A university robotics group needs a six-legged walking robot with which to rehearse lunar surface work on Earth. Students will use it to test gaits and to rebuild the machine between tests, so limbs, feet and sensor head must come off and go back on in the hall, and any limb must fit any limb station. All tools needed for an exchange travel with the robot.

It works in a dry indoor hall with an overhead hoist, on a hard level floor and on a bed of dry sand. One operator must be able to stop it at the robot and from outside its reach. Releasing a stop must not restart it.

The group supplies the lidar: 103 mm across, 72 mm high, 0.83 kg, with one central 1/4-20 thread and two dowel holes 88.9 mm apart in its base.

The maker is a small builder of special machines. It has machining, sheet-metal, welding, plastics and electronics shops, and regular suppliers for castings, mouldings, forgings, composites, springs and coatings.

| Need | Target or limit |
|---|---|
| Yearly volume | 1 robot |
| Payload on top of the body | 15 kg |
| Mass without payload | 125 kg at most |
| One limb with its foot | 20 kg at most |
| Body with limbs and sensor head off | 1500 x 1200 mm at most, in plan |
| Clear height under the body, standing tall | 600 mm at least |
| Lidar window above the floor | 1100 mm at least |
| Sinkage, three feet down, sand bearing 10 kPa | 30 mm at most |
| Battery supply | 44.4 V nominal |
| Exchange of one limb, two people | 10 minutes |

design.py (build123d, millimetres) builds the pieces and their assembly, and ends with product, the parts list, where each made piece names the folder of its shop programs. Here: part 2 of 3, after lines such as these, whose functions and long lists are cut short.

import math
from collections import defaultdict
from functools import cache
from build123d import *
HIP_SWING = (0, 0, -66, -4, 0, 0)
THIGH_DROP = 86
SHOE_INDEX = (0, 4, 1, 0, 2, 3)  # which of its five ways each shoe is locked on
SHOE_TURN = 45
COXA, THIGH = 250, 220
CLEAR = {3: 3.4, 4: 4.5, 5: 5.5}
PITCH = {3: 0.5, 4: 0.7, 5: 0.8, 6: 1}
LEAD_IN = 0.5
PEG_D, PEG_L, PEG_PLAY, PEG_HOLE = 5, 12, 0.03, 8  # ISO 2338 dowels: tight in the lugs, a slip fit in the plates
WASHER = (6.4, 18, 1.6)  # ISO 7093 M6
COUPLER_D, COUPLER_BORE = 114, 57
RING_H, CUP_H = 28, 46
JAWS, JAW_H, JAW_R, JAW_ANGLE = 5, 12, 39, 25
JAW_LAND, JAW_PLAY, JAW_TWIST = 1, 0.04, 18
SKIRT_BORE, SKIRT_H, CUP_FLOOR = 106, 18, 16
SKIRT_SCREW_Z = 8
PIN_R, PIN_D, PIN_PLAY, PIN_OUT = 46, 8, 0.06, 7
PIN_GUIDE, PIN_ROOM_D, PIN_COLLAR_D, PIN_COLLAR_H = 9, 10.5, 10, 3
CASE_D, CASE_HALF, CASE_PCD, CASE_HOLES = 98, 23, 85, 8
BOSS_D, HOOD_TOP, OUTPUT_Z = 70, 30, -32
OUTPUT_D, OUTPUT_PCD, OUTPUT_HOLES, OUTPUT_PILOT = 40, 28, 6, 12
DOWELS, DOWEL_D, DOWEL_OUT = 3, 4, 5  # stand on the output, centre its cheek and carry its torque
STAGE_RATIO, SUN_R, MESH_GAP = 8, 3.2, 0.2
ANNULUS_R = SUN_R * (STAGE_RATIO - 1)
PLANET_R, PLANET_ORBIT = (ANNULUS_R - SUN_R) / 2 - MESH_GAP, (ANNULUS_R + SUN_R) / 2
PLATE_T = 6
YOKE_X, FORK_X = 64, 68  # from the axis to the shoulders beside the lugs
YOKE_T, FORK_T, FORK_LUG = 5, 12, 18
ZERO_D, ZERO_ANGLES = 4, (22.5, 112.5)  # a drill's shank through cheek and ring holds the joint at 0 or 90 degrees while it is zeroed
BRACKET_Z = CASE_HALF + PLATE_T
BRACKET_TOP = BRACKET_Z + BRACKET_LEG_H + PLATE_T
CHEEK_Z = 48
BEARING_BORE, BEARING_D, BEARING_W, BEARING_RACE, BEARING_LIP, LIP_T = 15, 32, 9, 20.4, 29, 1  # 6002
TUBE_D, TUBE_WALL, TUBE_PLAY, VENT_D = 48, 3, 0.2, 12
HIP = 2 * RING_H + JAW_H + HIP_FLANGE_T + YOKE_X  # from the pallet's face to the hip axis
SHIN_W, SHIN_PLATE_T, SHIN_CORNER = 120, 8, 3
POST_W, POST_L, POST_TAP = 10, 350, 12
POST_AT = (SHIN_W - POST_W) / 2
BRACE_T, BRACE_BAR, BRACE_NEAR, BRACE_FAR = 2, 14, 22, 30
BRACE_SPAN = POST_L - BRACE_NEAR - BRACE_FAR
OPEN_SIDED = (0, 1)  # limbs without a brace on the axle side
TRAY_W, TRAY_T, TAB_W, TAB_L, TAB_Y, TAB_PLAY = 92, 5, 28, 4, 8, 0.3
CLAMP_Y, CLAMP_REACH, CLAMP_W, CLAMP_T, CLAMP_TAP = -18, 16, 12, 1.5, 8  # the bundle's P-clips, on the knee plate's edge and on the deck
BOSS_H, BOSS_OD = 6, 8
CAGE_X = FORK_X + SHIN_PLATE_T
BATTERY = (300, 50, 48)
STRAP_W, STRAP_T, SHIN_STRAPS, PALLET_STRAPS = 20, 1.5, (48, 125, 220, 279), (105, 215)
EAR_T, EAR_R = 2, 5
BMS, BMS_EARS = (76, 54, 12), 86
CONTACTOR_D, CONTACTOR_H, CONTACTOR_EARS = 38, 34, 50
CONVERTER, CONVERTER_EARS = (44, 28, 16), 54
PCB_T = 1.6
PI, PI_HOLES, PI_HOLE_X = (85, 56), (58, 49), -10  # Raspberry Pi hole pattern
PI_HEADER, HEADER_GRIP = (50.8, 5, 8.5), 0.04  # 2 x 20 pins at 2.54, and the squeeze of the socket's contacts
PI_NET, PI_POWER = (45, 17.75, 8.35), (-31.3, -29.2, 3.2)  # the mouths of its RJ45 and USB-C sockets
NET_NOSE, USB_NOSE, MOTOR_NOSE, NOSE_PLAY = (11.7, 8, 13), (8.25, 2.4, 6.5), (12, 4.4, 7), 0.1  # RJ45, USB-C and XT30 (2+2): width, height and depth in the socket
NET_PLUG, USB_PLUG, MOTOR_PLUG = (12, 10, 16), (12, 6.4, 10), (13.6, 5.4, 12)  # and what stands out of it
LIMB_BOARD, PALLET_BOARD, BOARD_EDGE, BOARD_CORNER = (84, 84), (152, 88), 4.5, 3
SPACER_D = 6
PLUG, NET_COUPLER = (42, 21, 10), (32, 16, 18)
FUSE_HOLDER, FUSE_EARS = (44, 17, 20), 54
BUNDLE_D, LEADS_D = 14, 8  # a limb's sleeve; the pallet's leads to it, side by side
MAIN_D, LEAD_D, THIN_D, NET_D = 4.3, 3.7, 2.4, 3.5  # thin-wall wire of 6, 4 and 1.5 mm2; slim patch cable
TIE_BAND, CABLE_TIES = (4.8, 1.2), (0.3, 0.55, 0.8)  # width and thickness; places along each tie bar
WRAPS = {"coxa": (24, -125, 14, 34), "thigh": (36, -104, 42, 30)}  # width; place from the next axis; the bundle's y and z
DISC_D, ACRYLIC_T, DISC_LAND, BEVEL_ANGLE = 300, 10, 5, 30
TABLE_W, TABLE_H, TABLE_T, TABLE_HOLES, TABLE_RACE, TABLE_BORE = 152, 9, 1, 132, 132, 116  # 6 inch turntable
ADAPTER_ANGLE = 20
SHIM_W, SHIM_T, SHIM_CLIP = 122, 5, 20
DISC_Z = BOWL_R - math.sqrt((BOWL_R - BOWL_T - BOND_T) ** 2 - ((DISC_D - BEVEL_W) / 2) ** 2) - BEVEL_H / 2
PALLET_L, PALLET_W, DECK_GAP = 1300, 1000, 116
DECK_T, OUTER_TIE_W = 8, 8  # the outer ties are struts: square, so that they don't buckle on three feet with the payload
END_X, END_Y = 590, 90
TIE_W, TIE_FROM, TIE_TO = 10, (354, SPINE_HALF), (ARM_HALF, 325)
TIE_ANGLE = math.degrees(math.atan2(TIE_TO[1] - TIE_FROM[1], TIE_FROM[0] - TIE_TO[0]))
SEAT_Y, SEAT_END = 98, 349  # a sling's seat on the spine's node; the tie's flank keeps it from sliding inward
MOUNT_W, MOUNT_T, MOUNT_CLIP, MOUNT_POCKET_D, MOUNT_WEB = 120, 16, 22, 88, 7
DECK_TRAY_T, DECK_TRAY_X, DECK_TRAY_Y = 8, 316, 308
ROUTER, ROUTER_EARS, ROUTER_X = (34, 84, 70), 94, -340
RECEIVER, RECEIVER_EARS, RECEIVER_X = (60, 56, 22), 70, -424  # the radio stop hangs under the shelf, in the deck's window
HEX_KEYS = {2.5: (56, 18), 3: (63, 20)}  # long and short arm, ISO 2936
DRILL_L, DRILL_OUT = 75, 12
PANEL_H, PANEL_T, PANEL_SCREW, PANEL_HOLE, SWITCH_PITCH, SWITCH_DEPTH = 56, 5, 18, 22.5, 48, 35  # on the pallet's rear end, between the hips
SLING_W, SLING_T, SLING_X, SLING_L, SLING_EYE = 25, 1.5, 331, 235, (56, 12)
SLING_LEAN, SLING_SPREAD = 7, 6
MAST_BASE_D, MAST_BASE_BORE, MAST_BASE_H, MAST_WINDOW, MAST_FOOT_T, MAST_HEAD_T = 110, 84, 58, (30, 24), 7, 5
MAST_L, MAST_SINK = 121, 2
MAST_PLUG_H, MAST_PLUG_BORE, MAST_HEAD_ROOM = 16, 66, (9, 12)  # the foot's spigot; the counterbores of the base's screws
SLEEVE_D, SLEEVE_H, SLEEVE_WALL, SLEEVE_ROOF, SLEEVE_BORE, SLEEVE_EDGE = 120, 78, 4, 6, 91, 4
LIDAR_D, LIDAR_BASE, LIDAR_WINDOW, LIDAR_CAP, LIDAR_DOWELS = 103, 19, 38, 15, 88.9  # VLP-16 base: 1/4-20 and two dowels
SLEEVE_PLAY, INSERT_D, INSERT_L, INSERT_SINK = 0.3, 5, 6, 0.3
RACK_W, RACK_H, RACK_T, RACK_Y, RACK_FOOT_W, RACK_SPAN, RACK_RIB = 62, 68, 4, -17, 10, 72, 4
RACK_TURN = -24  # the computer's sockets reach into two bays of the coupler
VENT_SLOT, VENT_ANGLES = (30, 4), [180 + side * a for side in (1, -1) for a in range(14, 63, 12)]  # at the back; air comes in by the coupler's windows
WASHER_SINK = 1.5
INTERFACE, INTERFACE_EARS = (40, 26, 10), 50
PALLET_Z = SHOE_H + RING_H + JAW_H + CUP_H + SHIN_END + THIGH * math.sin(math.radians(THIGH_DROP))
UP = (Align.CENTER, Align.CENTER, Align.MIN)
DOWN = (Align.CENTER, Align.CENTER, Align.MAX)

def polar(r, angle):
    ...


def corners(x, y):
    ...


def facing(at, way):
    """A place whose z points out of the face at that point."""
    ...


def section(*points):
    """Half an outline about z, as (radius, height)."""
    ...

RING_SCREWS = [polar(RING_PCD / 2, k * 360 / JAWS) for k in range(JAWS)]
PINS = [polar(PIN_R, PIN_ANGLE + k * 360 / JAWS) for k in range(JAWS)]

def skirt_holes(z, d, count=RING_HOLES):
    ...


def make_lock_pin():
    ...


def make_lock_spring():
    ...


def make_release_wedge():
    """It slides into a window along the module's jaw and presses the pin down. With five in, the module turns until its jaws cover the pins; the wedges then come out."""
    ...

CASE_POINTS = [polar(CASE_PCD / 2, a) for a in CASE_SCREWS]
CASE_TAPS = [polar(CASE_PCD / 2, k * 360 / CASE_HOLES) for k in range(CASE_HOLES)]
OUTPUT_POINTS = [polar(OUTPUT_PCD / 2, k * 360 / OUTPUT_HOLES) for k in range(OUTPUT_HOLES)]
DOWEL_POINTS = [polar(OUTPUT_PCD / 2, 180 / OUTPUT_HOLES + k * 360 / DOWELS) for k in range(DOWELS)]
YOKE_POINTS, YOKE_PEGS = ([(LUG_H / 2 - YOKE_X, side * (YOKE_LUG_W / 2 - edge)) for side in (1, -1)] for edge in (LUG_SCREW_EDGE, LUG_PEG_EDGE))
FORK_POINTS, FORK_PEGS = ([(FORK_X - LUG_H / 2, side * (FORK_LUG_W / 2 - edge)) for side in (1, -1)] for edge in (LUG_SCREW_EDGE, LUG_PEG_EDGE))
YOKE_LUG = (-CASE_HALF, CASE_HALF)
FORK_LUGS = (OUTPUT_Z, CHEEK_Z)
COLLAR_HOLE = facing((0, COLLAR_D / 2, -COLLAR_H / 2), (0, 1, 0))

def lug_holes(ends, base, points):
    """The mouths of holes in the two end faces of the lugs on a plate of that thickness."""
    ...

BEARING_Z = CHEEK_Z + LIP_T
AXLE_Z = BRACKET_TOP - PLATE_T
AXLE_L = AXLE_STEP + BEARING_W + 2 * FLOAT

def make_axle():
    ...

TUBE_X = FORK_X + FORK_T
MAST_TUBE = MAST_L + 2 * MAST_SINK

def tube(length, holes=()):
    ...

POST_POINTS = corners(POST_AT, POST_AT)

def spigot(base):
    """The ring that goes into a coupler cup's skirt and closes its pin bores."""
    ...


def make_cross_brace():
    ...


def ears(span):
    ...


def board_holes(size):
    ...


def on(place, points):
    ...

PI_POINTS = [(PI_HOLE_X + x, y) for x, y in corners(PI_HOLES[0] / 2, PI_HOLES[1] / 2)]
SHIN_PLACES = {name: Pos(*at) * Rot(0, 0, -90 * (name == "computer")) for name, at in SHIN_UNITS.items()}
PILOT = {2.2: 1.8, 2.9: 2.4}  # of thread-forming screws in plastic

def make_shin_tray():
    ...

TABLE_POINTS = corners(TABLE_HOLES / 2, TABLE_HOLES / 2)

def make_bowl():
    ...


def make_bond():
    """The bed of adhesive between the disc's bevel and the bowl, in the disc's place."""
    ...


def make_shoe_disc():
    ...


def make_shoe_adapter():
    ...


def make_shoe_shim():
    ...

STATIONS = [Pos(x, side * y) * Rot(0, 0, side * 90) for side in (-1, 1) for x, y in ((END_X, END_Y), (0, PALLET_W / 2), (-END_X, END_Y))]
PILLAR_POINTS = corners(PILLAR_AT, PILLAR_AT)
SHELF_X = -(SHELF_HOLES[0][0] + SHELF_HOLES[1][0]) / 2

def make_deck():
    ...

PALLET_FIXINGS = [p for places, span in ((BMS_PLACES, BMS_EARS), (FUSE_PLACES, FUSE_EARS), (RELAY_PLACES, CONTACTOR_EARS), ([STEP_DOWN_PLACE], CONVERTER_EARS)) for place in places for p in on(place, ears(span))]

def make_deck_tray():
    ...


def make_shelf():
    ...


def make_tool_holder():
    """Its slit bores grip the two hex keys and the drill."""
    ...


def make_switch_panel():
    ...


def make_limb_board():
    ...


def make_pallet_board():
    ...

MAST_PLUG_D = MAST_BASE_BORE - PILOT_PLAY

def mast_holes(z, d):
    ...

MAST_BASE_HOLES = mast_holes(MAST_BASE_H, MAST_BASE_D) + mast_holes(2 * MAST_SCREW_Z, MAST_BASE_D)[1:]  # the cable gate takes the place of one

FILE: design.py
@cache
def make_mast_base():
    with BuildPart() as base:
        Cylinder(MAST_BASE_D / 2, MAST_BASE_H, align=UP)
        with Locations((0, 0, MAST_BASE_H)):
            CounterSinkHole(MAST_BASE_BORE / 2, MAST_BASE_BORE / 2 + LEAD_IN, counter_sink_angle=90)
            with Locations(*PILLAR_POINTS):
                CounterBoreHole(CLEAR[5] / 2, MAST_HEAD_ROOM[0] / 2, MAST_HEAD_ROOM[1])
        with Locations(*MAST_BASE_HOLES):
            Cylinder(CLEAR[4] / 2, MAST_BASE_D / 4, align=DOWN, mode=Mode.SUBTRACT)
        with Locations((MAST_BASE_D / 2, 0, 0)):
            Box(MAST_BASE_D / 2, *MAST_WINDOW, align=UP, mode=Mode.SUBTRACT)
    return base.part


@cache
def make_mast_foot():
    r, p, b = MAST_BASE_D / 2, MAST_PLUG_D / 2, MAST_PLUG_BORE / 2
    with BuildPart() as foot:
        revolve(section((0, 0), (b, 0), (b, -MAST_PLUG_H), (p - LEAD_IN, -MAST_PLUG_H), (p, LEAD_IN - MAST_PLUG_H), (p, 0), (r, 0), (r, MAST_FOOT_T), (0, MAST_FOOT_T)))
        with Locations((0, 0, MAST_FOOT_T)):
            CounterBoreHole(TUBE_D / 2 - TUBE_WALL, (TUBE_D + TUBE_PLAY) / 2, MAST_SINK)
        with Locations(*PILLAR_POINTS):  # over the base's screws, to check them with a key
            Hole(CLEAR[5] / 2)
        with Locations(*mast_holes(0, MAST_PLUG_D)):
            Cylinder(2, p - b + 1, align=DOWN, mode=Mode.SUBTRACT)
    return foot.part


@cache
def make_mast_tube():
    return tube(MAST_TUBE)


@cache
def make_mast_head():
    with BuildPart() as head:
        Cylinder(COUPLER_D / 2, MAST_HEAD_T, align=UP)
        with Locations(facing((0, 0, 0), (0, 0, -1))):
            CounterBoreHole(TUBE_D / 2 - TUBE_WALL, (TUBE_D + TUBE_PLAY) / 2, MAST_SINK)
        add(spigot(MAST_HEAD_T))
    return head.part


ROOF_Z = SLEEVE_H - SLEEVE_ROOF
RACK_TOP = ROOF_Z - RACK_RIB
RACK_POINTS = [(x, RACK_Y + RACK_T / 2) for x, _ in ears(RACK_SPAN)]
SLEEVE_PORT = (270, 14, 14)  # angle, height and diameter of the lead's port
LIDAR_PORT = (180, ROOF_Z - 14, 10)


def rack_foot():
    with BuildSketch() as foot:
        with Locations((0, RACK_POINTS[0][1])):
            SlotCenterToCenter(RACK_SPAN, RACK_FOOT_W)
    return foot.sketch


@cache
def make_lidar_sleeve():
    r, s, b, w = SLEEVE_D / 2, SKIRT_BORE / 2 - SLEEVE_PLAY, SLEEVE_BORE / 2, SLEEVE_D / 2 - SLEEVE_WALL
    with BuildPart() as sleeve:
        revolve(section((b, 1 - SKIRT_H), (s - 1, 1 - SKIRT_H), (s, 2 - SKIRT_H), (s, 0), (r, 0), (r, SLEEVE_H), (0, SLEEVE_H), (0, ROOF_Z), (w, ROOF_Z), (w, SLEEVE_WALL), (b, SLEEVE_WALL)))
        fillet(sleeve.edges().group_by(Axis.Z)[-1], SLEEVE_EDGE)
        with Locations((0, 0, SLEEVE_H)):
            Hole(3.4, SLEEVE_ROOF)
            with Locations(*ears(LIDAR_DOWELS)):
                Cylinder(2 - SLEEVE_PLAY, 3, align=UP)
        with Locations((0, 0, ROOF_Z)):
            Cylinder(WASHER[1] / 2 + SLEEVE_PLAY, WASHER_SINK, align=UP, mode=Mode.SUBTRACT)
        with BuildSketch(Plane.XY.offset(RACK_TOP).rotated((0, 0, RACK_TURN))):
            add(rack_foot())
        extrude(amount=RACK_RIB)
        with Locations(*[(*p, RACK_TOP) for p in on(Rot(0, 0, RACK_TURN), RACK_POINTS)]):
            Cylinder(PILOT[2.9] / 2, RACK_RIB + SLEEVE_ROOF, align=UP, mode=Mode.SUBTRACT)
        with BuildSketch(*[Plane((*polar(r, a), ROOF_Z - VENT_SLOT[0] / 2 - 2), (0, 0, 1), (*polar(1, a), 0)) for a in VENT_ANGLES]):
            SlotOverall(*VENT_SLOT)
        extrude(amount=-SLEEVE_WALL - 1, mode=Mode.SUBTRACT)
        with Locations(*[Rot(180, 0, 0) * at for at in skirt_holes(SKIRT_SCREW_Z, 2 * s)]):
            Cylinder(INSERT_D / 2, s - b + 1, align=DOWN, mode=Mode.SUBTRACT)
        for angle, z, d in (SLEEVE_PORT, LIDAR_PORT):
            with Locations(facing((*polar(r, angle), z), (*polar(1, angle), 0))):
                Hole(d / 2, SLEEVE_WALL + 1)
    return sleeve.part


# The computer hangs with its network socket down, toward the coupler's bore, and goes in with both its plugs fitted
RACK_PLACES = {"computer": Location(Plane((0, RACK_Y + RACK_T + BOSS_H, -PI[0] / 2), (0, 0, -1), (0, 1, 0))), "interface": Pos(0, RACK_Y - BOSS_H, -20) * Rot(90, 0, 0), "converter": Pos(0, RACK_Y - BOSS_H, -54) * Rot(90, 0, 0)}
RACK_FIXINGS = [RACK_PLACES[name] * Pos(*p) for name, span in (("interface", INTERFACE_EARS), ("converter", CONVERTER_EARS)) for p in ears(span)]
RACK_PI_FIXINGS = [RACK_PLACES["computer"] * Pos(*p) for p in PI_POINTS]


@cache
def make_board_rack():
    with BuildPart() as rack:
        with Locations((0, RACK_Y, 0)):
            Box(RACK_W, RACK_T, RACK_H, align=(Align.CENTER, Align.MIN, Align.MAX))
        extrude(rack_foot(), -RACK_T)
        with Locations(*RACK_POINTS):
            Hole(1.6, RACK_T)
        for places, screw, d in ((RACK_FIXINGS, 2.9, BOSS_OD), (RACK_PI_FIXINGS, 2.2, SPACER_D)):
            with Locations(*places):
                Cylinder(d / 2, BOSS_H, align=DOWN)
                Cylinder(PILOT[screw] / 2, BOSS_H + RACK_T - 1, align=DOWN, mode=Mode.SUBTRACT)
    return rack.part


# ---------------------------------------------------------------- the bought actuator, inside
CASE_TAP, OUTPUT_TAP, COVER_Z = 7, 8, 16
SOCKET, SOCKET_X = (16, 16, 8), 41  # the XT30 (2+2) socket on the cover


def mouth(at, way, across):
    """A socket's mouth, whose z points out of it."""
    return Location(Plane(at, across, way))


def socket_room(nose):
    with BuildPart() as room:
        Box(nose[0] + NOSE_PLAY, nose[1] + NOSE_PLAY, nose[2] + NOSE_PLAY, align=DOWN)
    return room.part


MOTOR_MOUTH = mouth((SOCKET_X, -SOCKET[1] / 2, CASE_HALF + SOCKET[2] / 2), (0, -1, 0), (1, 0, 0))
NET_MOUTH, USB_MOUTH = mouth(PI_NET, (1, 0, 0), (0, 1, 0)), mouth(PI_POWER, (0, -1, 0), (1, 0, 0))


@cache
def make_actuator_case():
    r, b = CASE_D / 2, BOSS_D / 2
    with BuildPart() as case:
        revolve(section((26, -29), (b - LEAD_IN, -29), (b, LEAD_IN - 29), (b, -CASE_HALF), (r - 1, -CASE_HALF), (r, 1 - CASE_HALF), (r, COVER_Z), (r - 2, COVER_Z), (r - 2, -14), (38, -14), (38, -19), (29, -19), (29, -6), (26, -6)))
        with Locations(*[(*p, -CASE_HALF) for p in CASE_TAPS]):
            Cylinder(1.5, CASE_TAP, align=UP, mode=Mode.SUBTRACT)
    return case.part


@cache
def make_actuator_cover():
    r, b = CASE_D / 2, BOSS_D / 2
    with BuildPart() as cover:
        revolve(section((8, COVER_Z), (r, COVER_Z), (r, CASE_HALF - 1), (r - 1, CASE_HALF), (b, CASE_HALF), (b, HOOD_TOP - 1), (b - 1, HOOD_TOP), (0, HOOD_TOP), (0, HOOD_TOP - 1), (b - 2, HOOD_TOP - 1), (b - 2, 22), (b - 4, 22), (b - 4, 18), (11, 18), (11, 21), (8, 21)))
        with Locations(*[(*p, CASE_HALF) for p in CASE_TAPS if p[0] < CASE_PCD / 2 - 1]):
            Cylinder(1.5, CASE_TAP, align=DOWN, mode=Mode.SUBTRACT)
        with Locations((SOCKET_X, 0, CASE_HALF)):
            Box(*SOCKET, align=UP)
        with Locations(MOTOR_MOUTH):
            add(socket_room(MOTOR_NOSE), mode=Mode.SUBTRACT)
    return cover.part


@cache
def make_stator():
    with BuildPart() as stator:
        revolve(section((26, -4), (30, -4), (30, -6), (38, -6), (38, -4), (40.5, -4), (40.5, 8), (38, 8), (38, 10), (30, 10), (30, 8), (26, 8)))
    return stator.part


@cache
def make_rotor():
    with BuildPart() as rotor:  # bell with its magnets, shaft, first sun and the encoder's magnet
        revolve(section((0, -2), (SUN_R, -2), (SUN_R, 11.5), (41, 11.5), (41, -4), (45, -4), (45, 14), (4, 14), (4, 15.8), (2.48, 15.8), (2.48, 21.2), (0, 21.2)))
    return rotor.part


@cache
def make_ring_gear():
    with BuildPart() as ring:
        revolve(section((ANNULUS_R, -19), (26, -19), (26, 8), (ANNULUS_R, 8)))
    return ring.part


@cache
def make_first_stage():
    with BuildPart() as stage:  # three planets on their carrier, and the second sun
        revolve(section((0, -18.3), (SUN_R, -18.3), (SUN_R, -6), (19, -6), (19, -2.3), (0, -2.3)))
        with Locations((0, 0, -2.3)), PolarLocations(PLANET_ORBIT, 3):
            Cylinder(3, 1, align=UP)
            with Locations((0, 0, 1)):
                Cylinder(PLANET_R, 7, align=UP)
    return stage.part


@cache
def make_actuator_output():
    r, p = OUTPUT_D / 2 - 0.02, OUTPUT_PILOT / 2 - 0.02
    with BuildPart() as output:  # flange, second carrier and its three planets
        revolve(section((0, OUTPUT_Z - 3), (p - LEAD_IN, OUTPUT_Z - 3), (p, OUTPUT_Z - 3 + LEAD_IN), (p, OUTPUT_Z), (r, OUTPUT_Z), (r, -21.9), (21.5, -21.9), (21.5, -18.6), (0, -18.6)))
        with Locations((0, 0, -18.6)), PolarLocations(PLANET_ORBIT, 3):
            Cylinder(3, 1, align=UP)
            with Locations((0, 0, 1)):
                Cylinder(PLANET_R, 11, align=UP)
        with Locations(*[(*p, OUTPUT_Z) for p in OUTPUT_POINTS]):
            Cylinder(2, OUTPUT_TAP, align=UP, mode=Mode.SUBTRACT)
        with Locations(*[(*p, OUTPUT_Z) for p in DOWEL_POINTS]):
            Cylinder(DOWEL_D / 2, DOWEL_OUT, align=DOWN)
        chamfer(output.edges().group_by(Axis.Z)[0], 0.3)
    return output.part


@cache
def make_driver():
    with BuildPart() as driver:  # the encoder chip looks at the rotor's magnet; six switches and the controller on top
        with Locations((0, 0, 22)):
            Cylinder(BOSS_D / 2 - 2, PCB_T, align=UP)
            Box(4, 4, 0.5, align=DOWN)
        with Locations((0, 0, 22 + PCB_T)):
            Box(10, 10, 1.4, align=UP)
            with PolarLocations(22, 6):
                Box(6, 5, 1, align=UP)
    return driver.part


# ---------------------------------------------------------------- other bought parts
@cache
def sleeve_of(bore, outside, length, z=0):
    with BuildPart() as ring:
        revolve(section((bore / 2, z), (outside / 2, z), (outside / 2, z + length), (bore / 2, z + length)))
    return ring.part


HEADS = {"ISO4762": {3: (5.5, 3, 2.5), 4: (7, 4, 3), 5: (8.5, 5, 4), 6.35: (9.5, 6.35, 4.8)}, "ISO7380": {3: (5.7, 1.65, 2), 4: (7.6, 2.2, 2.5), 5: (9.5, 2.75, 3), 6: (10.5, 3.3, 4)},
         "ISO10642": {4: (8.96, 2.48, 2.5)}, "TAPPING": {2.2: (4, 1.8, 1.5), 2.9: (5.5, 2.4, 2)}}  # head diameter, head height, key


@cache
def make_screw(standard, d, length):
    head, high, key = HEADS[standard][d]
    shank = [(0, -length), (d * 0.38, -length), (d / 2, d * 0.12 - length)]
    top = {"ISO4762": [(d / 2, 0), (head / 2, 0), (head / 2, high * 0.9), (head * 0.45, high), (0, high)],
           "ISO10642": [(d / 2, -high), (head / 2, 0), (0, 0)]}.get(standard, [(d / 2, 0), (head / 2, 0), (head / 2, high * 0.2), (head * 0.43, high * 0.65), (head * 0.3, high), (0, high)])
    with BuildPart() as screw:
        revolve(section(*shank, *top))
        with BuildSketch(Plane.XY.offset(top[-1][1])):
            RegularPolygon(key / 2, 6, major_radius=False)
        extrude(amount=-high * 0.55, mode=Mode.SUBTRACT)
    return screw.part


@cache
def make_dowel():
    with BuildPart() as dowel:
        Cylinder(PEG_D / 2, PEG_L, align=UP)
        chamfer(dowel.edges().filter_by(GeomType.CIRCLE), LEAD_IN)
    return dowel.part


@cache
def lead_plug(nose, grip):
    """The plug on a lead's end, seated in a socket whose mouth is at z = 0."""
    with BuildPart() as plug:
        Box(*grip, align=UP)
        chamfer(plug.edges().filter_by(Axis.Z), 1)
        Box(*nose, align=DOWN)
        chamfer(plug.edges().group_by(Axis.Z)[0], 0.3)
    return plug.part


@cache
def eared_box(size, span):
    """A potted unit with two fixing ears."""
    with BuildPart() as unit:
        with BuildSketch():
            SlotCenterToCenter(span, 2 * EAR_R)
            with Locations(*ears(span)):
                Circle(1.7, mode=Mode.SUBTRACT)
        extrude(amount=EAR_T)
        with BuildSketch():
            RectangleRounded(*size[:2], 3)
        extrude(amount=size[2])
    return unit.part


@cache
def make_contactor():
    with BuildPart() as contactor:
        add(eared_box((20, 20, EAR_T), CONTACTOR_EARS))
        Cylinder(CONTACTOR_D / 2, CONTACTOR_H, align=UP)
        chamfer(contactor.edges().group_by(Axis.Z)[-1], 2)
        with Locations((0, 0, CONTACTOR_H)):
            Box(2, 30, 6, align=UP)
            with Locations(*ears(18)):
                Cylinder(4, 5, align=UP)
    return contactor.part


@cache
def make_router():
    with BuildPart() as router:
        add(eared_box((ROUTER[1], ROUTER[0], ROUTER[2]), ROUTER_EARS))
        with Locations(Pos(ROUTER[1] / 2 - 14, 0, ROUTER[2] - 4) * Rot(0, 25, 0)):
            Cylinder(6, 50, align=UP)
    return router.part


@cache
def make_battery():
    with BuildPart() as battery:  # two packs end to end
        with BuildSketch(Plane.YZ):
            with Locations((0, BATTERY[2] / 2)):
                RectangleRounded(*BATTERY[1:], 4)
        extrude(amount=BATTERY[0] / 2, both=True)
    return battery.part


@cache
def battery_strap(under):
    """A strap round a battery on z = 0 and the tray beneath it."""
    with BuildPart() as strap:
        with BuildSketch(Plane.YZ):
            with Locations((0, (BATTERY[2] - under) / 2)):
                RectangleRounded(BATTERY[1] + 2 * STRAP_T, BATTERY[2] + under + 2 * STRAP_T, STRAP_T)
                Rectangle(BATTERY[1], BATTERY[2] + under, mode=Mode.SUBTRACT)
        extrude(amount=STRAP_W / 2, both=True)
    return strap.part


PI_HEADER_AT = (PI_HOLE_X, PI_HOLES[1] / 2)
HAT_Z = PCB_T + 2.5 + PI_HEADER[2]


@cache
def make_computer():
    with BuildPart() as pi:
        with BuildSketch():
            RectangleRounded(*PI, 3)
            with Locations(*PI_POINTS):
                Circle(1.35, mode=Mode.SUBTRACT)
        extrude(amount=PCB_T)
        with Locations((0, 0, PCB_T)):
            with Locations((PI_NET[0] - 8.5, -19), (PI_NET[0] - 8.5, -1)):
                Box(17, 14, 16, align=UP)
            with Locations((PI_NET[0] - 10.5, PI_NET[1])):
                Box(21, 16, 13.5, align=UP)
            with Locations((PI_POWER[0], PI_POWER[1] + 3.75)):
                Box(9, 7.5, 3.2, align=UP)
            with Locations((-13, 2)):  # the processor and its heat sink
                Box(15, 15, 3.4, align=UP)
                with GridLocations(3.2, 0, 5, 1):
                    Box(1, 14, 8.4, align=UP)
            with Locations(PI_HEADER_AT):
                Box(*PI_HEADER[:2], 2.5, align=UP)
                Box(PI_HEADER[0] - 2, 3, PI_HEADER[2], align=UP)
        for at, nose in ((NET_MOUTH, NET_NOSE), (USB_MOUTH, USB_NOSE)):
            with Locations(at):
                add(socket_room(nose), mode=Mode.SUBTRACT)
    return pi.part


@cache
def make_can_adapter():
    with BuildPart() as hat:  # on the computer's 40-pin header
        with Locations((PI_HOLE_X, PI_HEADER_AT[1] + PI_HEADER[1] / 2, HAT_Z)):
            Box(PI_HEADER[0], 34, PCB_T, align=(Align.CENTER, Align.MAX, Align.MIN))
        with Locations((*PI_HEADER_AT, HAT_Z)):
            Box(*PI_HEADER, align=DOWN)
        with Locations((*PI_HEADER_AT, PCB_T)):
            Box(PI_HEADER[0] - 2, 3 - HEADER_GRIP, PI_HEADER[2], align=UP, mode=Mode.SUBTRACT)
        with Locations((PI_HOLE_X - 16, 0, HAT_Z + PCB_T)):
            Box(12, 8, 9, align=UP)
    return hat.part


@cache
def make_plug():
    with BuildPart() as plug:  # a mated pair, keyed by its two bevels
        with BuildSketch(Plane.YZ):
            w, h = PLUG[1] / 2, PLUG[2]
            Polygon((-w, 0), (w - 3, 0), (w, 3), (w, h - 3), (w - 3, h), (-w, h), align=None)
        extrude(amount=PLUG[0] / 2, both=True)
        with Locations((0, 0, h)):
            Box(1, PLUG[1], 1, mode=Mode.SUBTRACT)
    return plug.part


@cache
def inline_body(size):
    """A moulded body in a lead that runs along x, 5 above its underside."""
    with BuildPart() as body:
        Box(*size, align=UP)
        chamfer(body.edges().filter_by(Axis.X), 1.5)
    return body.part


@cache
def cable_clamp(d):
    """A P-clip round a bundle of that diameter; its screw is at the origin."""
    r = d / 2
    with BuildPart() as clamp:
        with BuildSketch(Plane.YZ):
            with Locations((CLAMP_REACH, r + CLAMP_T)):
                Circle(r + CLAMP_T)
            with Locations((-CLAMP_W / 2, 0)):
                Rectangle(CLAMP_REACH + CLAMP_W / 2, CLAMP_T, align=(Align.MIN, Align.MIN))
            with Locations((CLAMP_REACH, r + CLAMP_T)):
                Circle(r, mode=Mode.SUBTRACT)
        extrude(amount=CLAMP_W / 2, both=True)
        Hole(CLEAR[4] / 2)
    return clamp.part


@cache
def make_cable_tie():
    """Round one of the deck's tie bars, which runs along x on z = 0, and the two network cables on it."""
    w, (wide, thick) = TIE_W / 2, TIE_BAND
    with BuildPart() as tie:
        with BuildSketch(Plane.YZ):
            inside = Polygon((-w, 0), (w, 0), (w, DECK_T), (NET_D, DECK_T + NET_D), (-NET_D, DECK_T + NET_D), (-w, DECK_T), align=None)
            offset(amount=thick)
            with Locations((w, 0)):
                Rectangle(5, DECK_T, align=(Align.MIN, Align.MIN))
            add(inside, mode=Mode.SUBTRACT)
        extrude(amount=wide / 2, both=True)
    return tie.part


@cache
def cable_wrap(width, reach):
    """A strap once round a link's tube, and on round the bundle that passes it at x = reach."""
    with BuildPart() as wrap:
        with BuildSketch():
            Circle(TUBE_D / 2 + STRAP_T)
            SlotCenterPoint((reach / 2, 0), (reach, 0), BUNDLE_D + 6 + 2 * STRAP_T)
            SlotCenterPoint((reach / 2, 0), (reach, 0), BUNDLE_D + 6, mode=Mode.SUBTRACT)
            Circle(TUBE_D / 2 + STRAP_T)
            Circle(TUBE_D / 2, mode=Mode.SUBTRACT)
        extrude(amount=width / 2, both=True)
    return wrap.part


@cache
def turntable_plate(upper):
    """One pressed plate with its half of the ball race; the upper one lies upside down."""
    r = TABLE_RACE / 2
    race = [(r + 4.05, 0), (r + 6, 0), (r + 6, 5), (r + 2.05, 5), (r + 2.05, 3), (r + 4.05, 3)] if upper else [(r - 3, 0), (r + 2, 0), (r + 2, 6.05), (r + 4, 6.05), (r + 4, 7.95), (r - 3, 7.95)]
    with BuildPart() as plate:
        with BuildSketch():
            RectangleRounded(TABLE_W, TABLE_W, 5)
            Circle(TABLE_BORE / 2, mode=Mode.SUBTRACT)
            with Locations(*TABLE_POINTS):
                Circle(CLEAR[4] / 2, mode=Mode.SUBTRACT)
        extrude(amount=TABLE_T)
        revolve(section(*race))
    return plate.part


@cache
def panel_switch(*knob):
    """A 22 mm switch with its bezel on z = 0, and that outline above it."""
    with BuildPart() as switch:
        revolve(section((0, -SWITCH_DEPTH), (11, -SWITCH_DEPTH), (11, 0), (15, 0), (15, 8), *knob))
    return switch.part


@cache
def make_main_switch():
    with BuildPart() as switch:
        add(panel_switch((11, 8), (11, 11), (0, 11)))
        with Locations((0, 0, 11)):
            Box(6, 22, 10, align=UP)
    return switch.part


@cache
def make_sling():
    """A strap that goes once round the lower deck's spine, on z = 0, and stands up at both sides with an eye at each end."""
    w, t, (eye_l, eye_w) = SLING_W / 2, SLING_T, SLING_EYE
    lean, leg = SLING_L * math.tan(math.radians(SLING_LEAN)), SLING_L - DECK_T - eye_l - 2 * t
    with BuildPart() as sling:
        with BuildSketch(Plane.YZ):
            with Locations((0, DECK_T / 2)):
                RectangleRounded(2 * (SEAT_Y + t), DECK_T + 2 * t, t / 2)
            with Locations(*[Pos(side * (SEAT_Y + t / 2), DECK_T) * Rot(0, 0, -side * SLING_SPREAD) for side in (1, -1)]):
                Rectangle(t, leg + t, align=(Align.CENTER, Align.MIN))
                with Locations((0, leg + eye_l / 2)):
                    SlotOverall(eye_l, eye_w, rotation=90)
                    SlotOverall(eye_l - 2 * t, eye_w - 2 * t, rotation=90, mode=Mode.SUBTRACT)
            with Locations((0, DECK_T / 2)):
                Rectangle(2 * SEAT_Y, DECK_T, mode=Mode.SUBTRACT)
        extrude(amount=SLING_L, both=True)
        with BuildSketch(Plane.XZ):
            Polygon((-w, -t), (w, -t), (w - lean, SLING_L), (-w - lean, SLING_L), align=None)
        extrude(amount=SLING_L, both=True, mode=Mode.INTERSECT)
    return sling.part


@cache
def make_hex_key(size):
    """Its long arm goes down through z = 0, and its short one lies along x."""
    (long, short), middle = HEX_KEYS[size], size / math.sqrt(3)
    with BuildPart() as key:
        with BuildSketch(Plane.XY.offset(middle + size / 2)):
            RegularPolygon(size / 2, 6, major_radius=False)
        extrude(amount=-long)
        with BuildSketch(Plane.YZ):
            with Locations((0, middle)):
                RegularPolygon(size / 2, 6, major_radius=False)
        extrude(amount=short - size / 2)
    return key.part


@cache
def make_zeroing_drill():
    with BuildPart() as drill:  # its shank's end is at z = 0
        revolve(section((0, -DRILL_L), (ZERO_D / 2, 1.2 - DRILL_L), (ZERO_D / 2, 0), (0, 0)))
    return drill.part


@cache
def make_lidar_base():
    with BuildPart() as base:
        Cylinder(LIDAR_D / 2, LIDAR_BASE, align=UP)
        Cylinder(6.35 / 2, 8, align=UP, mode=Mode.SUBTRACT)
        with Locations(*ears(LIDAR_DOWELS)):
            Cylinder(2, 5, align=UP, mode=Mode.SUBTRACT)
    return base.part


@cache
def make_lidar_cap():
    with BuildPart() as cap:
        Cylinder(LIDAR_D / 2, LIDAR_CAP, align=UP)
        fillet(cap.edges().group_by(Axis.Z)[-1], 3)
    return cap.part


# ---------------------------------------------------------------- where every copy sits, and how it gets there
shapes, places, pieces = {}, defaultdict(list), {}
bodies, joins, joints, couples, drives, cables = defaultdict(list, pallet=[]), [], [], [], [], []
X, Y, Z = (1, 0, 0), (0, 1, 0), (0, 0, 1)
FLIP = Rot(180, 0, 0)
AL = "aluminium 6061-T6"


def point(frame, *at):
    return [round(v, 3) for v in (frame * Pos(*at)).position]


def way(frame, along, sign=1):
    return [round(sign * v, 5) for v in (frame * Pos(*along)).position - frame.position]


def made(name, shape, material=AL, finish="aluminium", folder=None, **more):
    shapes[name] = shape
    pieces[name] = {"folder": folder or name.lower().replace(" ", "_"), "material": material, "finish": finish, **more}


def bought(name, shape, what, finish, grams, material="plastic", **more):
    shapes[name] = shape
    pieces[name] = {"bought": what, "finish": finish, "grams": grams, "material": material, **more}


def threads(size, points, z, depth):
    return [{"male": False, "d": size, "pitch": PITCH.get(size, 1.27), "from": [*p, z], "to": [*p, z + depth]} for p in points]


def place(name, at, body):
    places[name].append(at)
    copy = f"{name}-{len(places[name])}"
    bodies[body].append(copy)
    return copy


def put(steps, copies, frame=None, along=Z, sign=1, travel=60, **more):
    copies = [copies] if isinstance(copies, str) else copies
    steps.append({"put": copies, **({"from": way(frame, along, sign), "travel": travel} if frame else {}), **more})


def fit(steps, name, at, body, sign=1, along=Z, travel=60):
    """Places a copy and brings it in along one of its own axes."""
    copy = place(name, at, body)
    put(steps, copy, at if steps else None, along, sign, travel)
    return copy


def group(steps, name, inner, frame, along=Z, sign=1, travel=80, **more):
    steps.append({"group": name, "steps": inner})
    put(steps, "@" + name, frame if len(steps) > 1 else None, along, sign, travel, **more)


def screw(steps, standard, d, length, seats, body):
    """Screws whose heads bear at these places; those that point the same way go in together."""
    kind = {"ISO4762": "Cap screw", "ISO7380": "Button screw", "ISO10642": "Countersunk screw", "TAPPING": "Tapping screw"}[standard]
    size = f"{'' if standard == 'TAPPING' else 'M'}{d}x{length}"
    name = f"{kind} {size}"
    shapes[name], pieces[name] = make_screw(standard, d, length), {"bought": f"{standard} {size}", "finish": "blackened steel"}
    ways = defaultdict(list)
    for seat in seats:
        ways[tuple(round(v, 3) for v in way(seat, Z))].append((place(name, seat, body), seat))
    for alike in ways.values():
        put(steps, [copy for copy, _ in alike], alike[0][1], travel=length + 2)


def dowels(steps, frame, holes, host, body, depth=PEG_HOLE):
    """Dowels pressed into these holes of the copy at that place; those that point the same way go in together."""
    ways = defaultdict(list)
    for at in holes:
        ways[tuple(way(at, Z))].append(frame * at * Pos(0, 0, -depth))
    for alike in ways.values():
        pegs = [place("Dowel", at, body) for at in alike]
        put(steps, pegs, alike[0], travel=depth + 2)
        joins.extend([peg, host, "press"] for peg in pegs)


def seats(frame, points, z, sign=1):
    return [frame * facing((*p, z), (0, 0, sign)) for p in points]


def cable(d, finish, *stretches):
    """Each stretch is a body, a frame on it, and points in that frame; the cable runs through them in arcs."""
    spots = [(body, (frame * Pos(*p)).position) for body, frame, *points in stretches for p in points]
    legs = [b[1] - a[1] for a, b in zip(spots, spots[1:])]
    ways = [(a / a.dot(a) + b / b.dot(b)).normalized() for a, b in zip(legs, legs[1:])] or [legs[0].normalized()]
    ends = [leg.normalized() * 2 * leg.normalized().dot(near) - near for leg, near in ((legs[0], ways[0]), (legs[-1], ways[-1]))]
    ways = [ends[0], *ways[: len(spots) - 2], ends[1]]
    cables.append({"d": d, "finish": finish, "through": [[body, [round(v, 2) for v in at], [round(v, 4) for v in along]] for (body, at), along in zip(spots, ways)]})

ACTUATOR = "CubeMars AK80-64 actuator: outer-rotor motor 48 V 7 A (19 A peak), 64:1 planetary reducer, driver and 14-bit encoder"
TURNTABLE = "6 inch square-plate ball turntable"
LIDAR = "Velodyne VLP-16 lidar 12 V 8 W"
DISC_COLOURS = {"Orange": "#f07d14", "Amber": "#5a3010", "Green": "#1f9150", "Blue": "#12355e"}
ADAPTER_COLOURS = {"Pink": "#ff6478", "Amber": "#c8691e", "Lime": "#b4dc3c", "Blue": "#6f9fbe"}
SHOE_COLOURS = (("Orange", "Pink"), ("Amber", "Amber"), ("Green", "Lime"), ("Green", "Lime"), ("Blue", "Blue"), ("Orange", "Pink"))


def list_pieces():
    for name in ("Coupler ring", "Coupler cup", "Case ring", "Case plate", "Axle bracket", "Output cheek", "Axle cheek", "Yoke base", "Fork base", "Coxa tube", "Thigh tube", "Hip flange", "Knee plate", "Ankle plate", "Shin post",
                 "Coupler mount", "Mid support", "Pillar", "Mast base", "Mast foot", "Mast tube", "Mast head"):
        made(name, globals()["make_" + name.lower().replace(" ", "_")]())
    made("Deck", make_deck(), "aluminium 7075-T6")
    made("Cross brace", make_cross_brace(), finish="#9a9384 aluminium")
    made("Lock pin", make_lock_pin(), "stainless steel 303", "stainless steel")
    made("Lock spring", make_lock_spring(), "stainless steel 304", "stainless steel", flexible=True)
    made("Axle", make_axle(), "stainless steel 303", "stainless steel")
    made("Bowl", make_bowl(), "steel DC01", "black paint")
    made("Shin tray", make_shin_tray(), "PA12", "black plastic")
    made("Lidar sleeve", make_lidar_sleeve(), "PA12", "#77777a plastic")
    made("Release wedge", make_release_wedge(), "PA12", "black plastic")
    made("Tool holder", make_tool_holder(), "PA12", "black plastic")
    made("Board rack", make_board_rack(), "PA12", "#77777a plastic")
    made("Deck tray", make_deck_tray(), "acrylic", "black plastic")
    made("Shelf", make_shelf(), finish="#222224 aluminium")
    made("Switch panel", make_switch_panel())
    made("Limb board", make_limb_board(), "FR4", "green")
    made("Pallet board", make_pallet_board(), "FR4", "green")
    made("Shoe shim", make_shoe_shim(), "acrylic", "clear")
    for colour, value in DISC_COLOURS.items():
        made(f"{colour} disc", make_shoe_disc(), "acrylic", f"{value} plastic", "shoe_disc")
    for colour, value in ADAPTER_COLOURS.items():
        made(f"{colour} adapter", make_shoe_adapter(), "acrylic", f"{value} plastic", "shoe_adapter")

    bought("Actuator case", make_actuator_case(), ACTUATOR, "black paint", 175, "aluminium", threads=threads(3, CASE_TAPS, -CASE_HALF, CASE_TAP))
    bought("Actuator cover", make_actuator_cover(), ACTUATOR, "black paint", 90, "aluminium", threads=threads(3, CASE_TAPS[1:], CASE_HALF, -CASE_TAP))
    bought("Stator", make_stator(), ACTUATOR, "copper", 195, "copper")
    bought("Rotor", make_rotor(), ACTUATOR, "steel", 120, "steel")
    bought("Rotor bearing", sleeve_of(5, 16, 5, COVER_Z), ACTUATOR, "steel", 5, "steel")
    bought("Ring gear", make_ring_gear(), ACTUATOR, "steel", 80, "steel")
    bought("First stage", make_first_stage(), ACTUATOR, "steel", 45, "steel")
    bought("Actuator output", make_actuator_output(), ACTUATOR, "steel", 95, "steel", threads=threads(4, OUTPUT_POINTS, OUTPUT_Z, OUTPUT_TAP))
    bought("Output bearing", sleeve_of(OUTPUT_D, 52, 7, -29), ACTUATOR, "steel", 30, "steel")
    bought("Driver", make_driver(), ACTUATOR, "green", 15, "FR4")
    for name, shape in (("Bearing inner ring", sleeve_of(BEARING_BORE, BEARING_RACE, BEARING_W)), ("Bearing outer ring", sleeve_of(BEARING_RACE + 0.1, BEARING_D, BEARING_W))):
        shapes[name], pieces[name] = shape, {"bought": "BEARING 6002"}
    for name in ("Retainer", "Lidar washer"):
        bought(name, sleeve_of(*WASHER), "large washer ISO 7093 M6", "zinc steel", 2.8, "steel")
    shapes["Dowel"], pieces["Dowel"] = make_dowel(), {"bought": f"ISO2338 {PEG_D}x{PEG_L}"}
    bought("Bond", make_bond(), "elastic polyurethane adhesive", "black rubber", 28, "rubber")
    shapes["Insert"], pieces["Insert"] = sleeve_of(4, INSERT_D, INSERT_L, -INSERT_L), {"bought": f"INSERT M4x{INSERT_L}"}
    bought("Turntable top", turntable_plate(True), TURNTABLE, "zinc steel", 130, "steel")
    bought("Turntable base", turntable_plate(False), TURNTABLE, "zinc steel", 130, "steel")
    bought("Battery", make_battery(), "lithium polymer battery 2 x 6S 44.4 V 5 Ah with thermistor", "#d8d6d0 plastic", 1480)
    bought("Management board", eared_box(BMS, BMS_EARS), "battery management and protection board 12S 60 A, for packs in parallel: charge current limited to 5 A", "#16386b plastic", 90)
    bought("Contactor", make_contactor(), "contactor 60 V 100 A, coil 24 V 2 W", "#a9a9a4 plastic", 130)
    for volts, gives in ((5, "5 A"), (12, "3 A and 5 V 3 A"), (24, "3 A")):
        bought(f"Converter {volts} V", eared_box(CONVERTER, CONVERTER_EARS), f"step-down converter 48 V to {volts} V {gives}, with input fuse", "black plastic", 40)
    bought("Computer", make_computer(), "Raspberry Pi 4 computer 5 V 6 W with heat sink", "#3f8f6b plastic", 54, "FR4")
    bought("CAN adapter", make_can_adapter(), "CAN adapter board for the 40-pin header, with 120 ohm end", "#1c4f9c plastic", 30, "FR4")
    bought("Lidar interface", eared_box(INTERFACE, INTERFACE_EARS), "lidar interface board 12 V", "green plastic", 40)
    bought("Router", make_router(), "wireless router and 8-port switch 24 V 6 W", "black plastic", 90)
    bought("Stop receiver", eared_box(RECEIVER, RECEIVER_EARS), "radio emergency stop, a set of receiver 24 V 2 W and the operator's hand transmitter: two safety contacts 60 V 10 A, open on stop or loss of signal", "black plastic", 90)
    for name, shape, what, finish, grams in (("Stop button", panel_switch((9, 8), (9, 16), (20, 16), (20, 23), (14, 28), (0, 29)), "emergency stop button 22 mm, two normally closed contacts, 60 V 10 A", "red plastic", 55),
                                             ("Start button", panel_switch((11, 8), (11, 10), (0, 10)), "push button 22 mm, normally open, 60 V 10 A", "green plastic", 40),
                                             ("Main switch", make_main_switch(), "rotary switch 22 mm, 60 V 10 A", "black plastic", 45)):
        bought(name, shape, what, finish, grams, threads=[{"male": True, "d": 22, "pitch": 1, "from": [0, 0, 0], "to": [0, 0, -SWITCH_DEPTH]}])
    bought("Button nut", sleeve_of(22, 30, 6), "ring nut M22 x 1", "black plastic", 3, threads=[{"male": False, "d": 22, "pitch": 1, "from": [0, 0, 0], "to": [0, 0, 6]}])
    bought("Plug", make_plug(), "XT90 (2+2) plug and socket, two poles of 90 A and two signal poles", "#f2b01e plastic", 18)
    bought("Net coupler", inline_body(NET_COUPLER), "RJ45 inline coupler", "black plastic", 8)
    bought("Motor plug", lead_plug(MOTOR_NOSE, MOTOR_PLUG), "XT30 (2+2) plug, two poles of 15 A (30 A peak) and two signal poles", "black plastic", 2)
    bought("Net plug", lead_plug(NET_NOSE, NET_PLUG), "RJ45 plug with its boot", "black plastic", 3)
    bought("USB plug", lead_plug(USB_NOSE, USB_PLUG), "USB-C plug 5 V 3 A", "black plastic", 2)
    bought("Fuse", eared_box(FUSE_HOLDER, FUSE_EARS), "covered holder with bolt-down fuse 58 V 60 A", "black plastic", 25)
    bought("Cable clamp", cable_clamp(BUNDLE_D), f"cable clamp, nylon P-clip {BUNDLE_D} mm", "black plastic", 2)
    bought("Lead clamp", cable_clamp(LEADS_D), f"cable clamp, nylon P-clip {LEADS_D} mm", "black plastic", 1)
    bought("Cable tie", make_cable_tie(), f"cable tie band {TIE_BAND[0]} mm", "black plastic", 0.5, flexible=True)
    bought("Board spacer", sleeve_of(3.2, SPACER_D, BOSS_H), "nylon spacer 6 x 3.2 x 6", "white plastic", 0.2)
    bought("Shin strap", battery_strap(TRAY_T), "hook-and-loop strap 20 mm", "black fabric", 4, "fabric", flexible=True)
    bought("Pallet strap", battery_strap(DECK_TRAY_T), "hook-and-loop strap 20 mm", "black fabric", 4, "fabric", flexible=True)
    for link, (width, _, *bundle) in WRAPS.items():
        bought(f"{link.title()} wrap", cable_wrap(width, math.hypot(*bundle)), f"hook-and-loop cable band {width} mm", "black fabric", width / 6, "fabric", flexible=True)
    bought("Sling", make_sling(), f"webbing lifting strap {SLING_W} mm with two eyes", "#d9cc3a fabric", 45, "fabric", flexible=True)
    for size, grams in ((2.5, 3), (3, 5)):
        bought(f"Hex key {size}", make_hex_key(size), f"hex key ISO 2936 {size} mm", "blackened steel", grams, "steel")
    bought("Zeroing drill", make_zeroing_drill(), f"twist drill {ZERO_D} mm, {DRILL_L} mm long", "steel", 6, "steel")
    bought("Lidar base", make_lidar_base(), LIDAR, "aluminium", 330, "aluminium", threads=threads(6.35, [(0, 0)], 0, 8))
    bought("Lidar window", sleeve_of(0, LIDAR_D - 2, LIDAR_WINDOW, LIDAR_BASE), LIDAR, "#0c1412 plastic", 400)
    bought("Lidar cap", make_lidar_cap(), LIDAR, "aluminium", 100, "aluminium")
    bought("Lidar screw", make_screw("ISO4762", 6.35, 12.7), "socket cap screw 1/4-20 x 1/2", "blackened steel", 5, "steel", threads=[{"male": True, "d": 6.35, "pitch": 1.27, "from": [0, 0, 0], "to": [0, 0, -12.7]}])


def with_pins(steps, name, at, face, body, peg_holes=()):
    """A coupler with its dowels, if any, and its five lock pins and springs, which go in from the back."""
    # The pins slide, and the mating half twists, only while a module is put on or taken off; both are listed with the body that they lock to
    coupler = fit(steps, name, at, body, travel=30)
    dowels(steps, at, peg_holes, coupler, body)
    pins = [place("Lock pin", at * Pos(*p, face - PIN_GUIDE - PIN_COLLAR_H), body) for p in PINS]
    put(steps, pins, at, sign=-1, travel=CUP_H + PIN_OUT)
    put(steps, [place("Lock spring", at * Pos(*p, face - RING_H), body) for p in PINS], at, sign=-1, travel=CUP_H)
    return coupler, pins


def twist_on(steps, name, inner, at, pins):
    """A module is pushed on, which presses the pins back, and twisted until they rise behind its jaws; the release wedges press them back again."""
    steps.append({"group": name, "steps": inner})
    steps.append({"put": ["@" + name], "path": [way(at, (0, 0, JAW_H + 1)), way(at, (0, 0, 60))], "lead": round(-360 * JAW_H / JAW_TWIST), "at": point(at, 0, 0, 0), "aside": {pin: way(at, (0, 0, -PIN_OUT)) for pin in pins}})


def plug_in(steps, name, at, host, body):
    joins.append([fit(steps, name, at, body, travel=15), host, "press"])  # held by its contacts or its latch


def weldment(tube_name, start, end, body):
    """A link: its tube is dowelled into the collars of the fork's base and the yoke's base, and TIG welded to their rims."""
    steps, near, far = [], start * Pos(TUBE_X, 0, 0) * Rot(0, -90, 0), end * Pos(-YOKE_X - YOKE_T, 0, 0) * Rot(0, 90, 0)
    fork = fit(steps, "Fork base", near, body)
    link = fit(steps, tube_name, start * Pos(TUBE_X, 0, 0) * Rot(0, 90, 0), body, travel=20)
    yoke = fit(steps, "Yoke base", far, body, travel=20)
    joins.extend([[link, fork, "weld"], [link, yoke, "weld"]])
    for at, host, holes in ((near, fork, lug_holes(FORK_LUGS, FORK_T, FORK_PEGS)), (far, yoke, lug_holes(YOKE_LUG, YOKE_T, YOKE_PEGS))):
        dowels(steps, at, [COLLAR_HOLE], host, body, PEG_L)
        dowels(steps, at, holes, host, body)
    return steps


def joint(steps, name, at, angle, limits, parent, child, link_steps):
    """One axis: the actuator between the parent's ring and plate, and the child's fork on its output and axle."""
    turned, rotor_body, stage_body = at * Rot(0, 0, angle), f"{name} rotor", f"{name} first stage"
    fit(steps, "Case ring", at * Pos(0, 0, -BRACKET_Z), parent, -1)
    screw(steps, "ISO7380", 5, 16, seats(at, YOKE_POINTS, -BRACKET_Z, -1), parent)
    fixed = [place(part, at, parent) for part in ("Actuator case", "Actuator cover", "Stator", "Ring gear", "Output bearing", "Rotor bearing", "Driver")]
    rotor, stage, output = place("Rotor", at, rotor_body), place("First stage", at, stage_body), place("Actuator output", turned, child)
    put(steps, [*fixed, rotor, stage, output], at, travel=100)
    screw(steps, "ISO7380", 3, 12, seats(at, CASE_TAPS, -BRACKET_Z, -1), parent)
    fit(steps, "Case plate", at * Pos(0, 0, CASE_HALF), parent)
    screw(steps, "ISO7380", 5, 16, seats(at, YOKE_POINTS, BRACKET_Z), parent)
    plug_in(steps, "Motor plug", at * MOTOR_MOUTH, fixed[1], parent)
    inner = []
    bracket = fit(inner, "Axle bracket", at * Pos(0, 0, BRACKET_Z), parent)
    axle = fit(inner, "Axle", at * Pos(0, 0, AXLE_Z), parent, -1, travel=25)
    group(steps, f"{name} axle", inner, at, travel=40)
    screw(steps, "ISO4762", 3, 25, seats(at, CASE_POINTS, BRACKET_TOP), parent)
    fit(steps, "Output cheek", turned * Pos(0, 0, OUTPUT_Z - PLATE_T), child, -1, travel=30)
    screw(steps, "ISO7380", 4, 12, seats(turned, OUTPUT_POINTS, OUTPUT_Z - PLATE_T, -1), child)
    steps.append({"group": child, "steps": link_steps})
    steps.append({"put": ["@" + child], "path": [way(turned, (0, 0, PLATE_T)), way(turned, (40, 0, 0))]})  # in from the front, then down on to the cheek with its dowels
    screw(steps, "ISO7380", 5, 16, seats(turned, FORK_POINTS, OUTPUT_Z - PLATE_T, -1), child)
    inner, seat = [], at * Pos(0, 0, BEARING_Z)
    cheek = fit(inner, "Axle cheek", turned * Pos(0, 0, CHEEK_Z), child)
    rings = [place("Bearing outer ring", seat, child), place("Bearing inner ring", seat, parent)]
    put(inner, rings, at, travel=15)
    group(steps, f"{name} cheek", inner, at, travel=30)
    screw(steps, "ISO7380", 5, 16, seats(turned, FORK_POINTS, CHEEK_Z + PLATE_T), child)
    tip = at * Pos(0, 0, AXLE_Z + AXLE_L)
    fit(steps, "Retainer", tip, parent, travel=10)
    screw(steps, "ISO7380", 6, 10, seats(tip, [(0, 0)], WASHER[2]), parent)
    joins.extend([[axle, bracket, "press"], [rings[0], cheek, "press"]])
    axis = {"type": "hinge", "on": parent, "at": point(at, 0, 0, 0), "axis": way(at, Z)}
    joints.extend([{"name": name, "moves": child, "range": [limits[0] - angle, limits[1] - angle], **axis}, {"name": rotor_body, "moves": rotor_body, **axis}, {"name": stage_body, "moves": stage_body, **axis}])
    couples.extend([{"follows": stage_body, "drive": name, "ratio": STAGE_RATIO, "between": [stage, output], "unit": True}, {"follows": rotor_body, "drive": stage_body, "ratio": STAGE_RATIO, "between": [rotor, stage], "unit": True}])
    drives.append({"joint": name, "by": [fixed[2], rotor], "rated": 48, "peak": 120, "speed": 57 * 6, "brake": False})


def computer(steps, at, body):
    pi = fit(steps, "Computer", at, body)
    screw(steps, "TAPPING", 2.2, 6.5, seats(at, PI_POINTS, PCB_T), body)
    plug_in(steps, "Net plug", at * NET_MOUTH, pi, body)
    plug_in(steps, "USB plug", at * USB_MOUTH, pi, body)
    return pi


def clipped_on(steps, name, at, body):
    fit(steps, name, at, body, travel=20)
    screw(steps, "ISO7380", 4, 8, seats(at, [(0, 0)], CLAMP_T), body)


def eared(steps, name, at, span, body, fixing=("TAPPING", 2.9, 9.5)):
    fit(steps, name, at, body)
    screw(steps, *fixing, seats(at, ears(span), EAR_T), body)


def strapped(steps, name, held, at_places, body):
    for at in at_places:
        strap = place(name, at, body)
        put(steps, strap, in_place="tied")
        joins.append([strap, held, "tie"])  # straps and bands close by hook and loop, cable ties by their ratchet


def tray_frame(shin):
    return shin * Pos(CAGE_X, 0, 0) * Rot(90, 0, 0)


def shin_steps(k, shin, body):
    """The cage with its electrics and its coupler; returns the steps, the coupler's place and its pins."""
    steps, tray_steps, foot_steps = [], [], []
    top, bottom, tray = shin * Pos(CAGE_X, 0, 0) * Rot(0, -90, 0), shin * Pos(CAGE_X + POST_L, 0, 0) * Rot(0, 90, 0), tray_frame(shin)
    dowels(steps, top, lug_holes(FORK_LUGS, SHIN_PLATE_T, FORK_PEGS), fit(steps, "Knee plate", top, body), body)
    put(steps, [place("Shin post", top * Pos(*p, -POST_L), body) for p in POST_POINTS], shin, X, travel=20)
    screw(steps, "ISO7380", 5, 20, seats(top, POST_POINTS, SHIN_PLATE_T), body)
    fit(tray_steps, "Shin tray", tray, body)
    battery = fit(tray_steps, "Battery", tray * Pos(POST_L / 2, 0, 0) * FLIP, body)
    strapped(tray_steps, "Shin strap", battery, [tray * Pos(x, 0, 0) * FLIP for x in SHIN_STRAPS], body)
    unit = {name: tray * Pos(0, 0, TRAY_T + BOSS_H) * at for name, at in SHIN_PLACES.items()}
    eared(tray_steps, "Contactor", unit["contactor"], CONTACTOR_EARS, body)
    eared(tray_steps, "Converter 5 V", unit["converter"], CONVERTER_EARS, body)
    eared(tray_steps, "Management board", unit["bms"], BMS_EARS, body)
    eared(tray_steps, "Fuse", unit["fuse"], FUSE_EARS, body)
    fit(tray_steps, "Limb board", unit["board"], body)
    screw(tray_steps, "TAPPING", 2.9, 9.5, seats(unit["board"], board_holes(LIMB_BOARD), PCB_T), body)
    pi = computer(tray_steps, unit["computer"], body)
    joins.append([fit(tray_steps, "CAN adapter", unit["computer"], body, travel=20), pi, "press"])  # plugged on to the header
    group(steps, f"tray {k + 1}", tray_steps, shin, X, travel=POST_L + 20)
    cup = bottom * Pos(0, 0, SHIN_PLATE_T)
    _, pins = with_pins(foot_steps, "Coupler cup", cup, CUP_H, body)
    fit(foot_steps, "Ankle plate", bottom, body, -1, travel=30)
    screw(foot_steps, "ISO7380", 4, 12, [cup * at for at in skirt_holes(SKIRT_SCREW_Z, COUPLER_D, JAWS)], body)
    group(steps, f"ankle {k + 1}", foot_steps, shin, X, travel=30)
    screw(steps, "ISO7380", 5, 20, seats(bottom, POST_POINTS, SHIN_PLATE_T), body)
    for turn, first in ((-90, BRACE_NEAR), (180, BRACE_FAR), (0, BRACE_FAR))[: 2 if k in OPEN_SIDED else 3]:
        brace = shin * Rot(turn, 0, 0) * Pos(CAGE_X + first + BRACE_SPAN / 2, 0, SHIN_W / 2)
        fit(steps, "Cross brace", brace, body, travel=20)
        screw(steps, "ISO7380", 4, 8, seats(brace, corners(BRACE_SPAN / 2, POST_AT), BRACE_T), body)
    return steps, cup, pins


def mate(at, face, other_face, index=0):
    """Where the coupler sits that locks on to the one at this place."""
    return at * Pos(0, 0, face + JAW_H + other_face) * Rot(0, 0, index * 360 / JAWS) * FLIP


def shoe_steps(k, cup, shin_body):
    steps, bowl_steps, body = [], [], f"shoe {k + 1}"
    ring = mate(cup, CUP_H, RING_H, SHOE_INDEX[k])
    shim = ring * Rot(0, 0, ADAPTER_ANGLE) * Pos(0, 0, -SHIM_T)
    adapter = shim * Pos(0, 0, -ACRYLIC_T)
    table = adapter * Pos(0, 0, -TABLE_H) * Rot(0, 0, SHOE_TURN)
    disc_colour, adapter_colour = SHOE_COLOURS[k]
    fit(steps, "Coupler ring", ring, shin_body)
    fit(steps, "Shoe shim", shim, shin_body, -1, travel=20)
    fit(steps, f"{adapter_colour} adapter", adapter, shin_body, -1, travel=20)
    screw(steps, "ISO7380", 4, 25, seats(ring, RING_SCREWS, -SHIM_T - ACRYLIC_T, -1), shin_body)
    put(steps, [place("Turntable top", adapter * FLIP, shin_body), place("Turntable base", table, body)], ring, sign=-1, travel=20)
    screw(steps, "ISO7380", 4, 10, seats(adapter, TABLE_POINTS, -TABLE_T, -1), shin_body)
    under = table * Pos(0, 0, -ACRYLIC_T)
    bowl, bond = fit(bowl_steps, "Bowl", under * Pos(0, 0, -DISC_Z), body), place("Bond", under, body)
    put(bowl_steps, bond, in_place="poured")
    joins.extend([[bond, bowl, "glue"], [fit(bowl_steps, f"{disc_colour} disc", under, body), bond, "glue"]])
    group(steps, f"bowl {k + 1}", bowl_steps, ring, sign=-1)
    screw(steps, "ISO7380", 4, 10, seats(table, TABLE_POINTS, TABLE_T), body)
    joints.append({"name": f"turntable {k + 1}", "type": "hinge", "on": shin_body, "moves": body, "at": point(table, 0, 0, TABLE_H / 2), "axis": way(table, Z)})
    return steps


PALLET = Pos(0, 0, PALLET_Z)
DECK_TOP = DECK_GAP / 2 + DECK_T
TRAY = PALLET * Pos(0, 0, -DECK_GAP / 2)
SHELF = PALLET * Pos(SHELF_X, 0, DECK_TOP)
MAST_TURN = -50
MAST_CUP = PALLET * Pos(0, 0, DECK_TOP + MAST_BASE_H + MAST_FOOT_T + MAST_L + MAST_HEAD_T) * Rot(0, 0, MAST_TURN)
LIDAR_CUP = mate(MAST_CUP, CUP_H, CUP_H)
SLEEVE = LIDAR_CUP * FLIP
RACK = SLEEVE * Pos(0, 0, RACK_TOP) * Rot(0, 0, RACK_TURN)
PANEL = PALLET * mouth((-END_X - MOUNT_W / 2, 0, 0), (-1, 0, 0), (0, -1, 0))


def coupler_frame(k):
    return PALLET * STATIONS[k] * Rot(0, 90, 0)


def tie_bar(sx, sy, share):
    """A place under one of the upper deck's tie bars, whose x runs along it."""
    x, y = (near + share * (far - near) for near, far in zip(TIE_FROM, TIE_TO))
    return Pos(sx * x, sy * y, DECK_GAP / 2) * Rot(0, 0, -sx * sy * TIE_ANGLE)


def limb_frames(k):
    """Each axis as the link before it and the link after it carry it."""
    hip = PALLET * STATIONS[k] * Pos(HIP, 0, 0)
    coxa = hip * Rot(0, 0, HIP_SWING[k])
    lift = coxa * Pos(COXA, 0, 0) * Rot(-90, 0, 0)
    thigh = lift * Rot(0, 0, THIGH_DROP)
    knee = thigh * Pos(THIGH, 0, 0)
    return hip, coxa, lift, thigh, knee, knee * Rot(0, 0, 90 - THIGH_DROP)


def wrap_frame(end, link, side):
    _, x, y, z = WRAPS[link]
    return end * Location(Plane((x, 0, 0), x_dir=(0, side * y, z), z_dir=X))
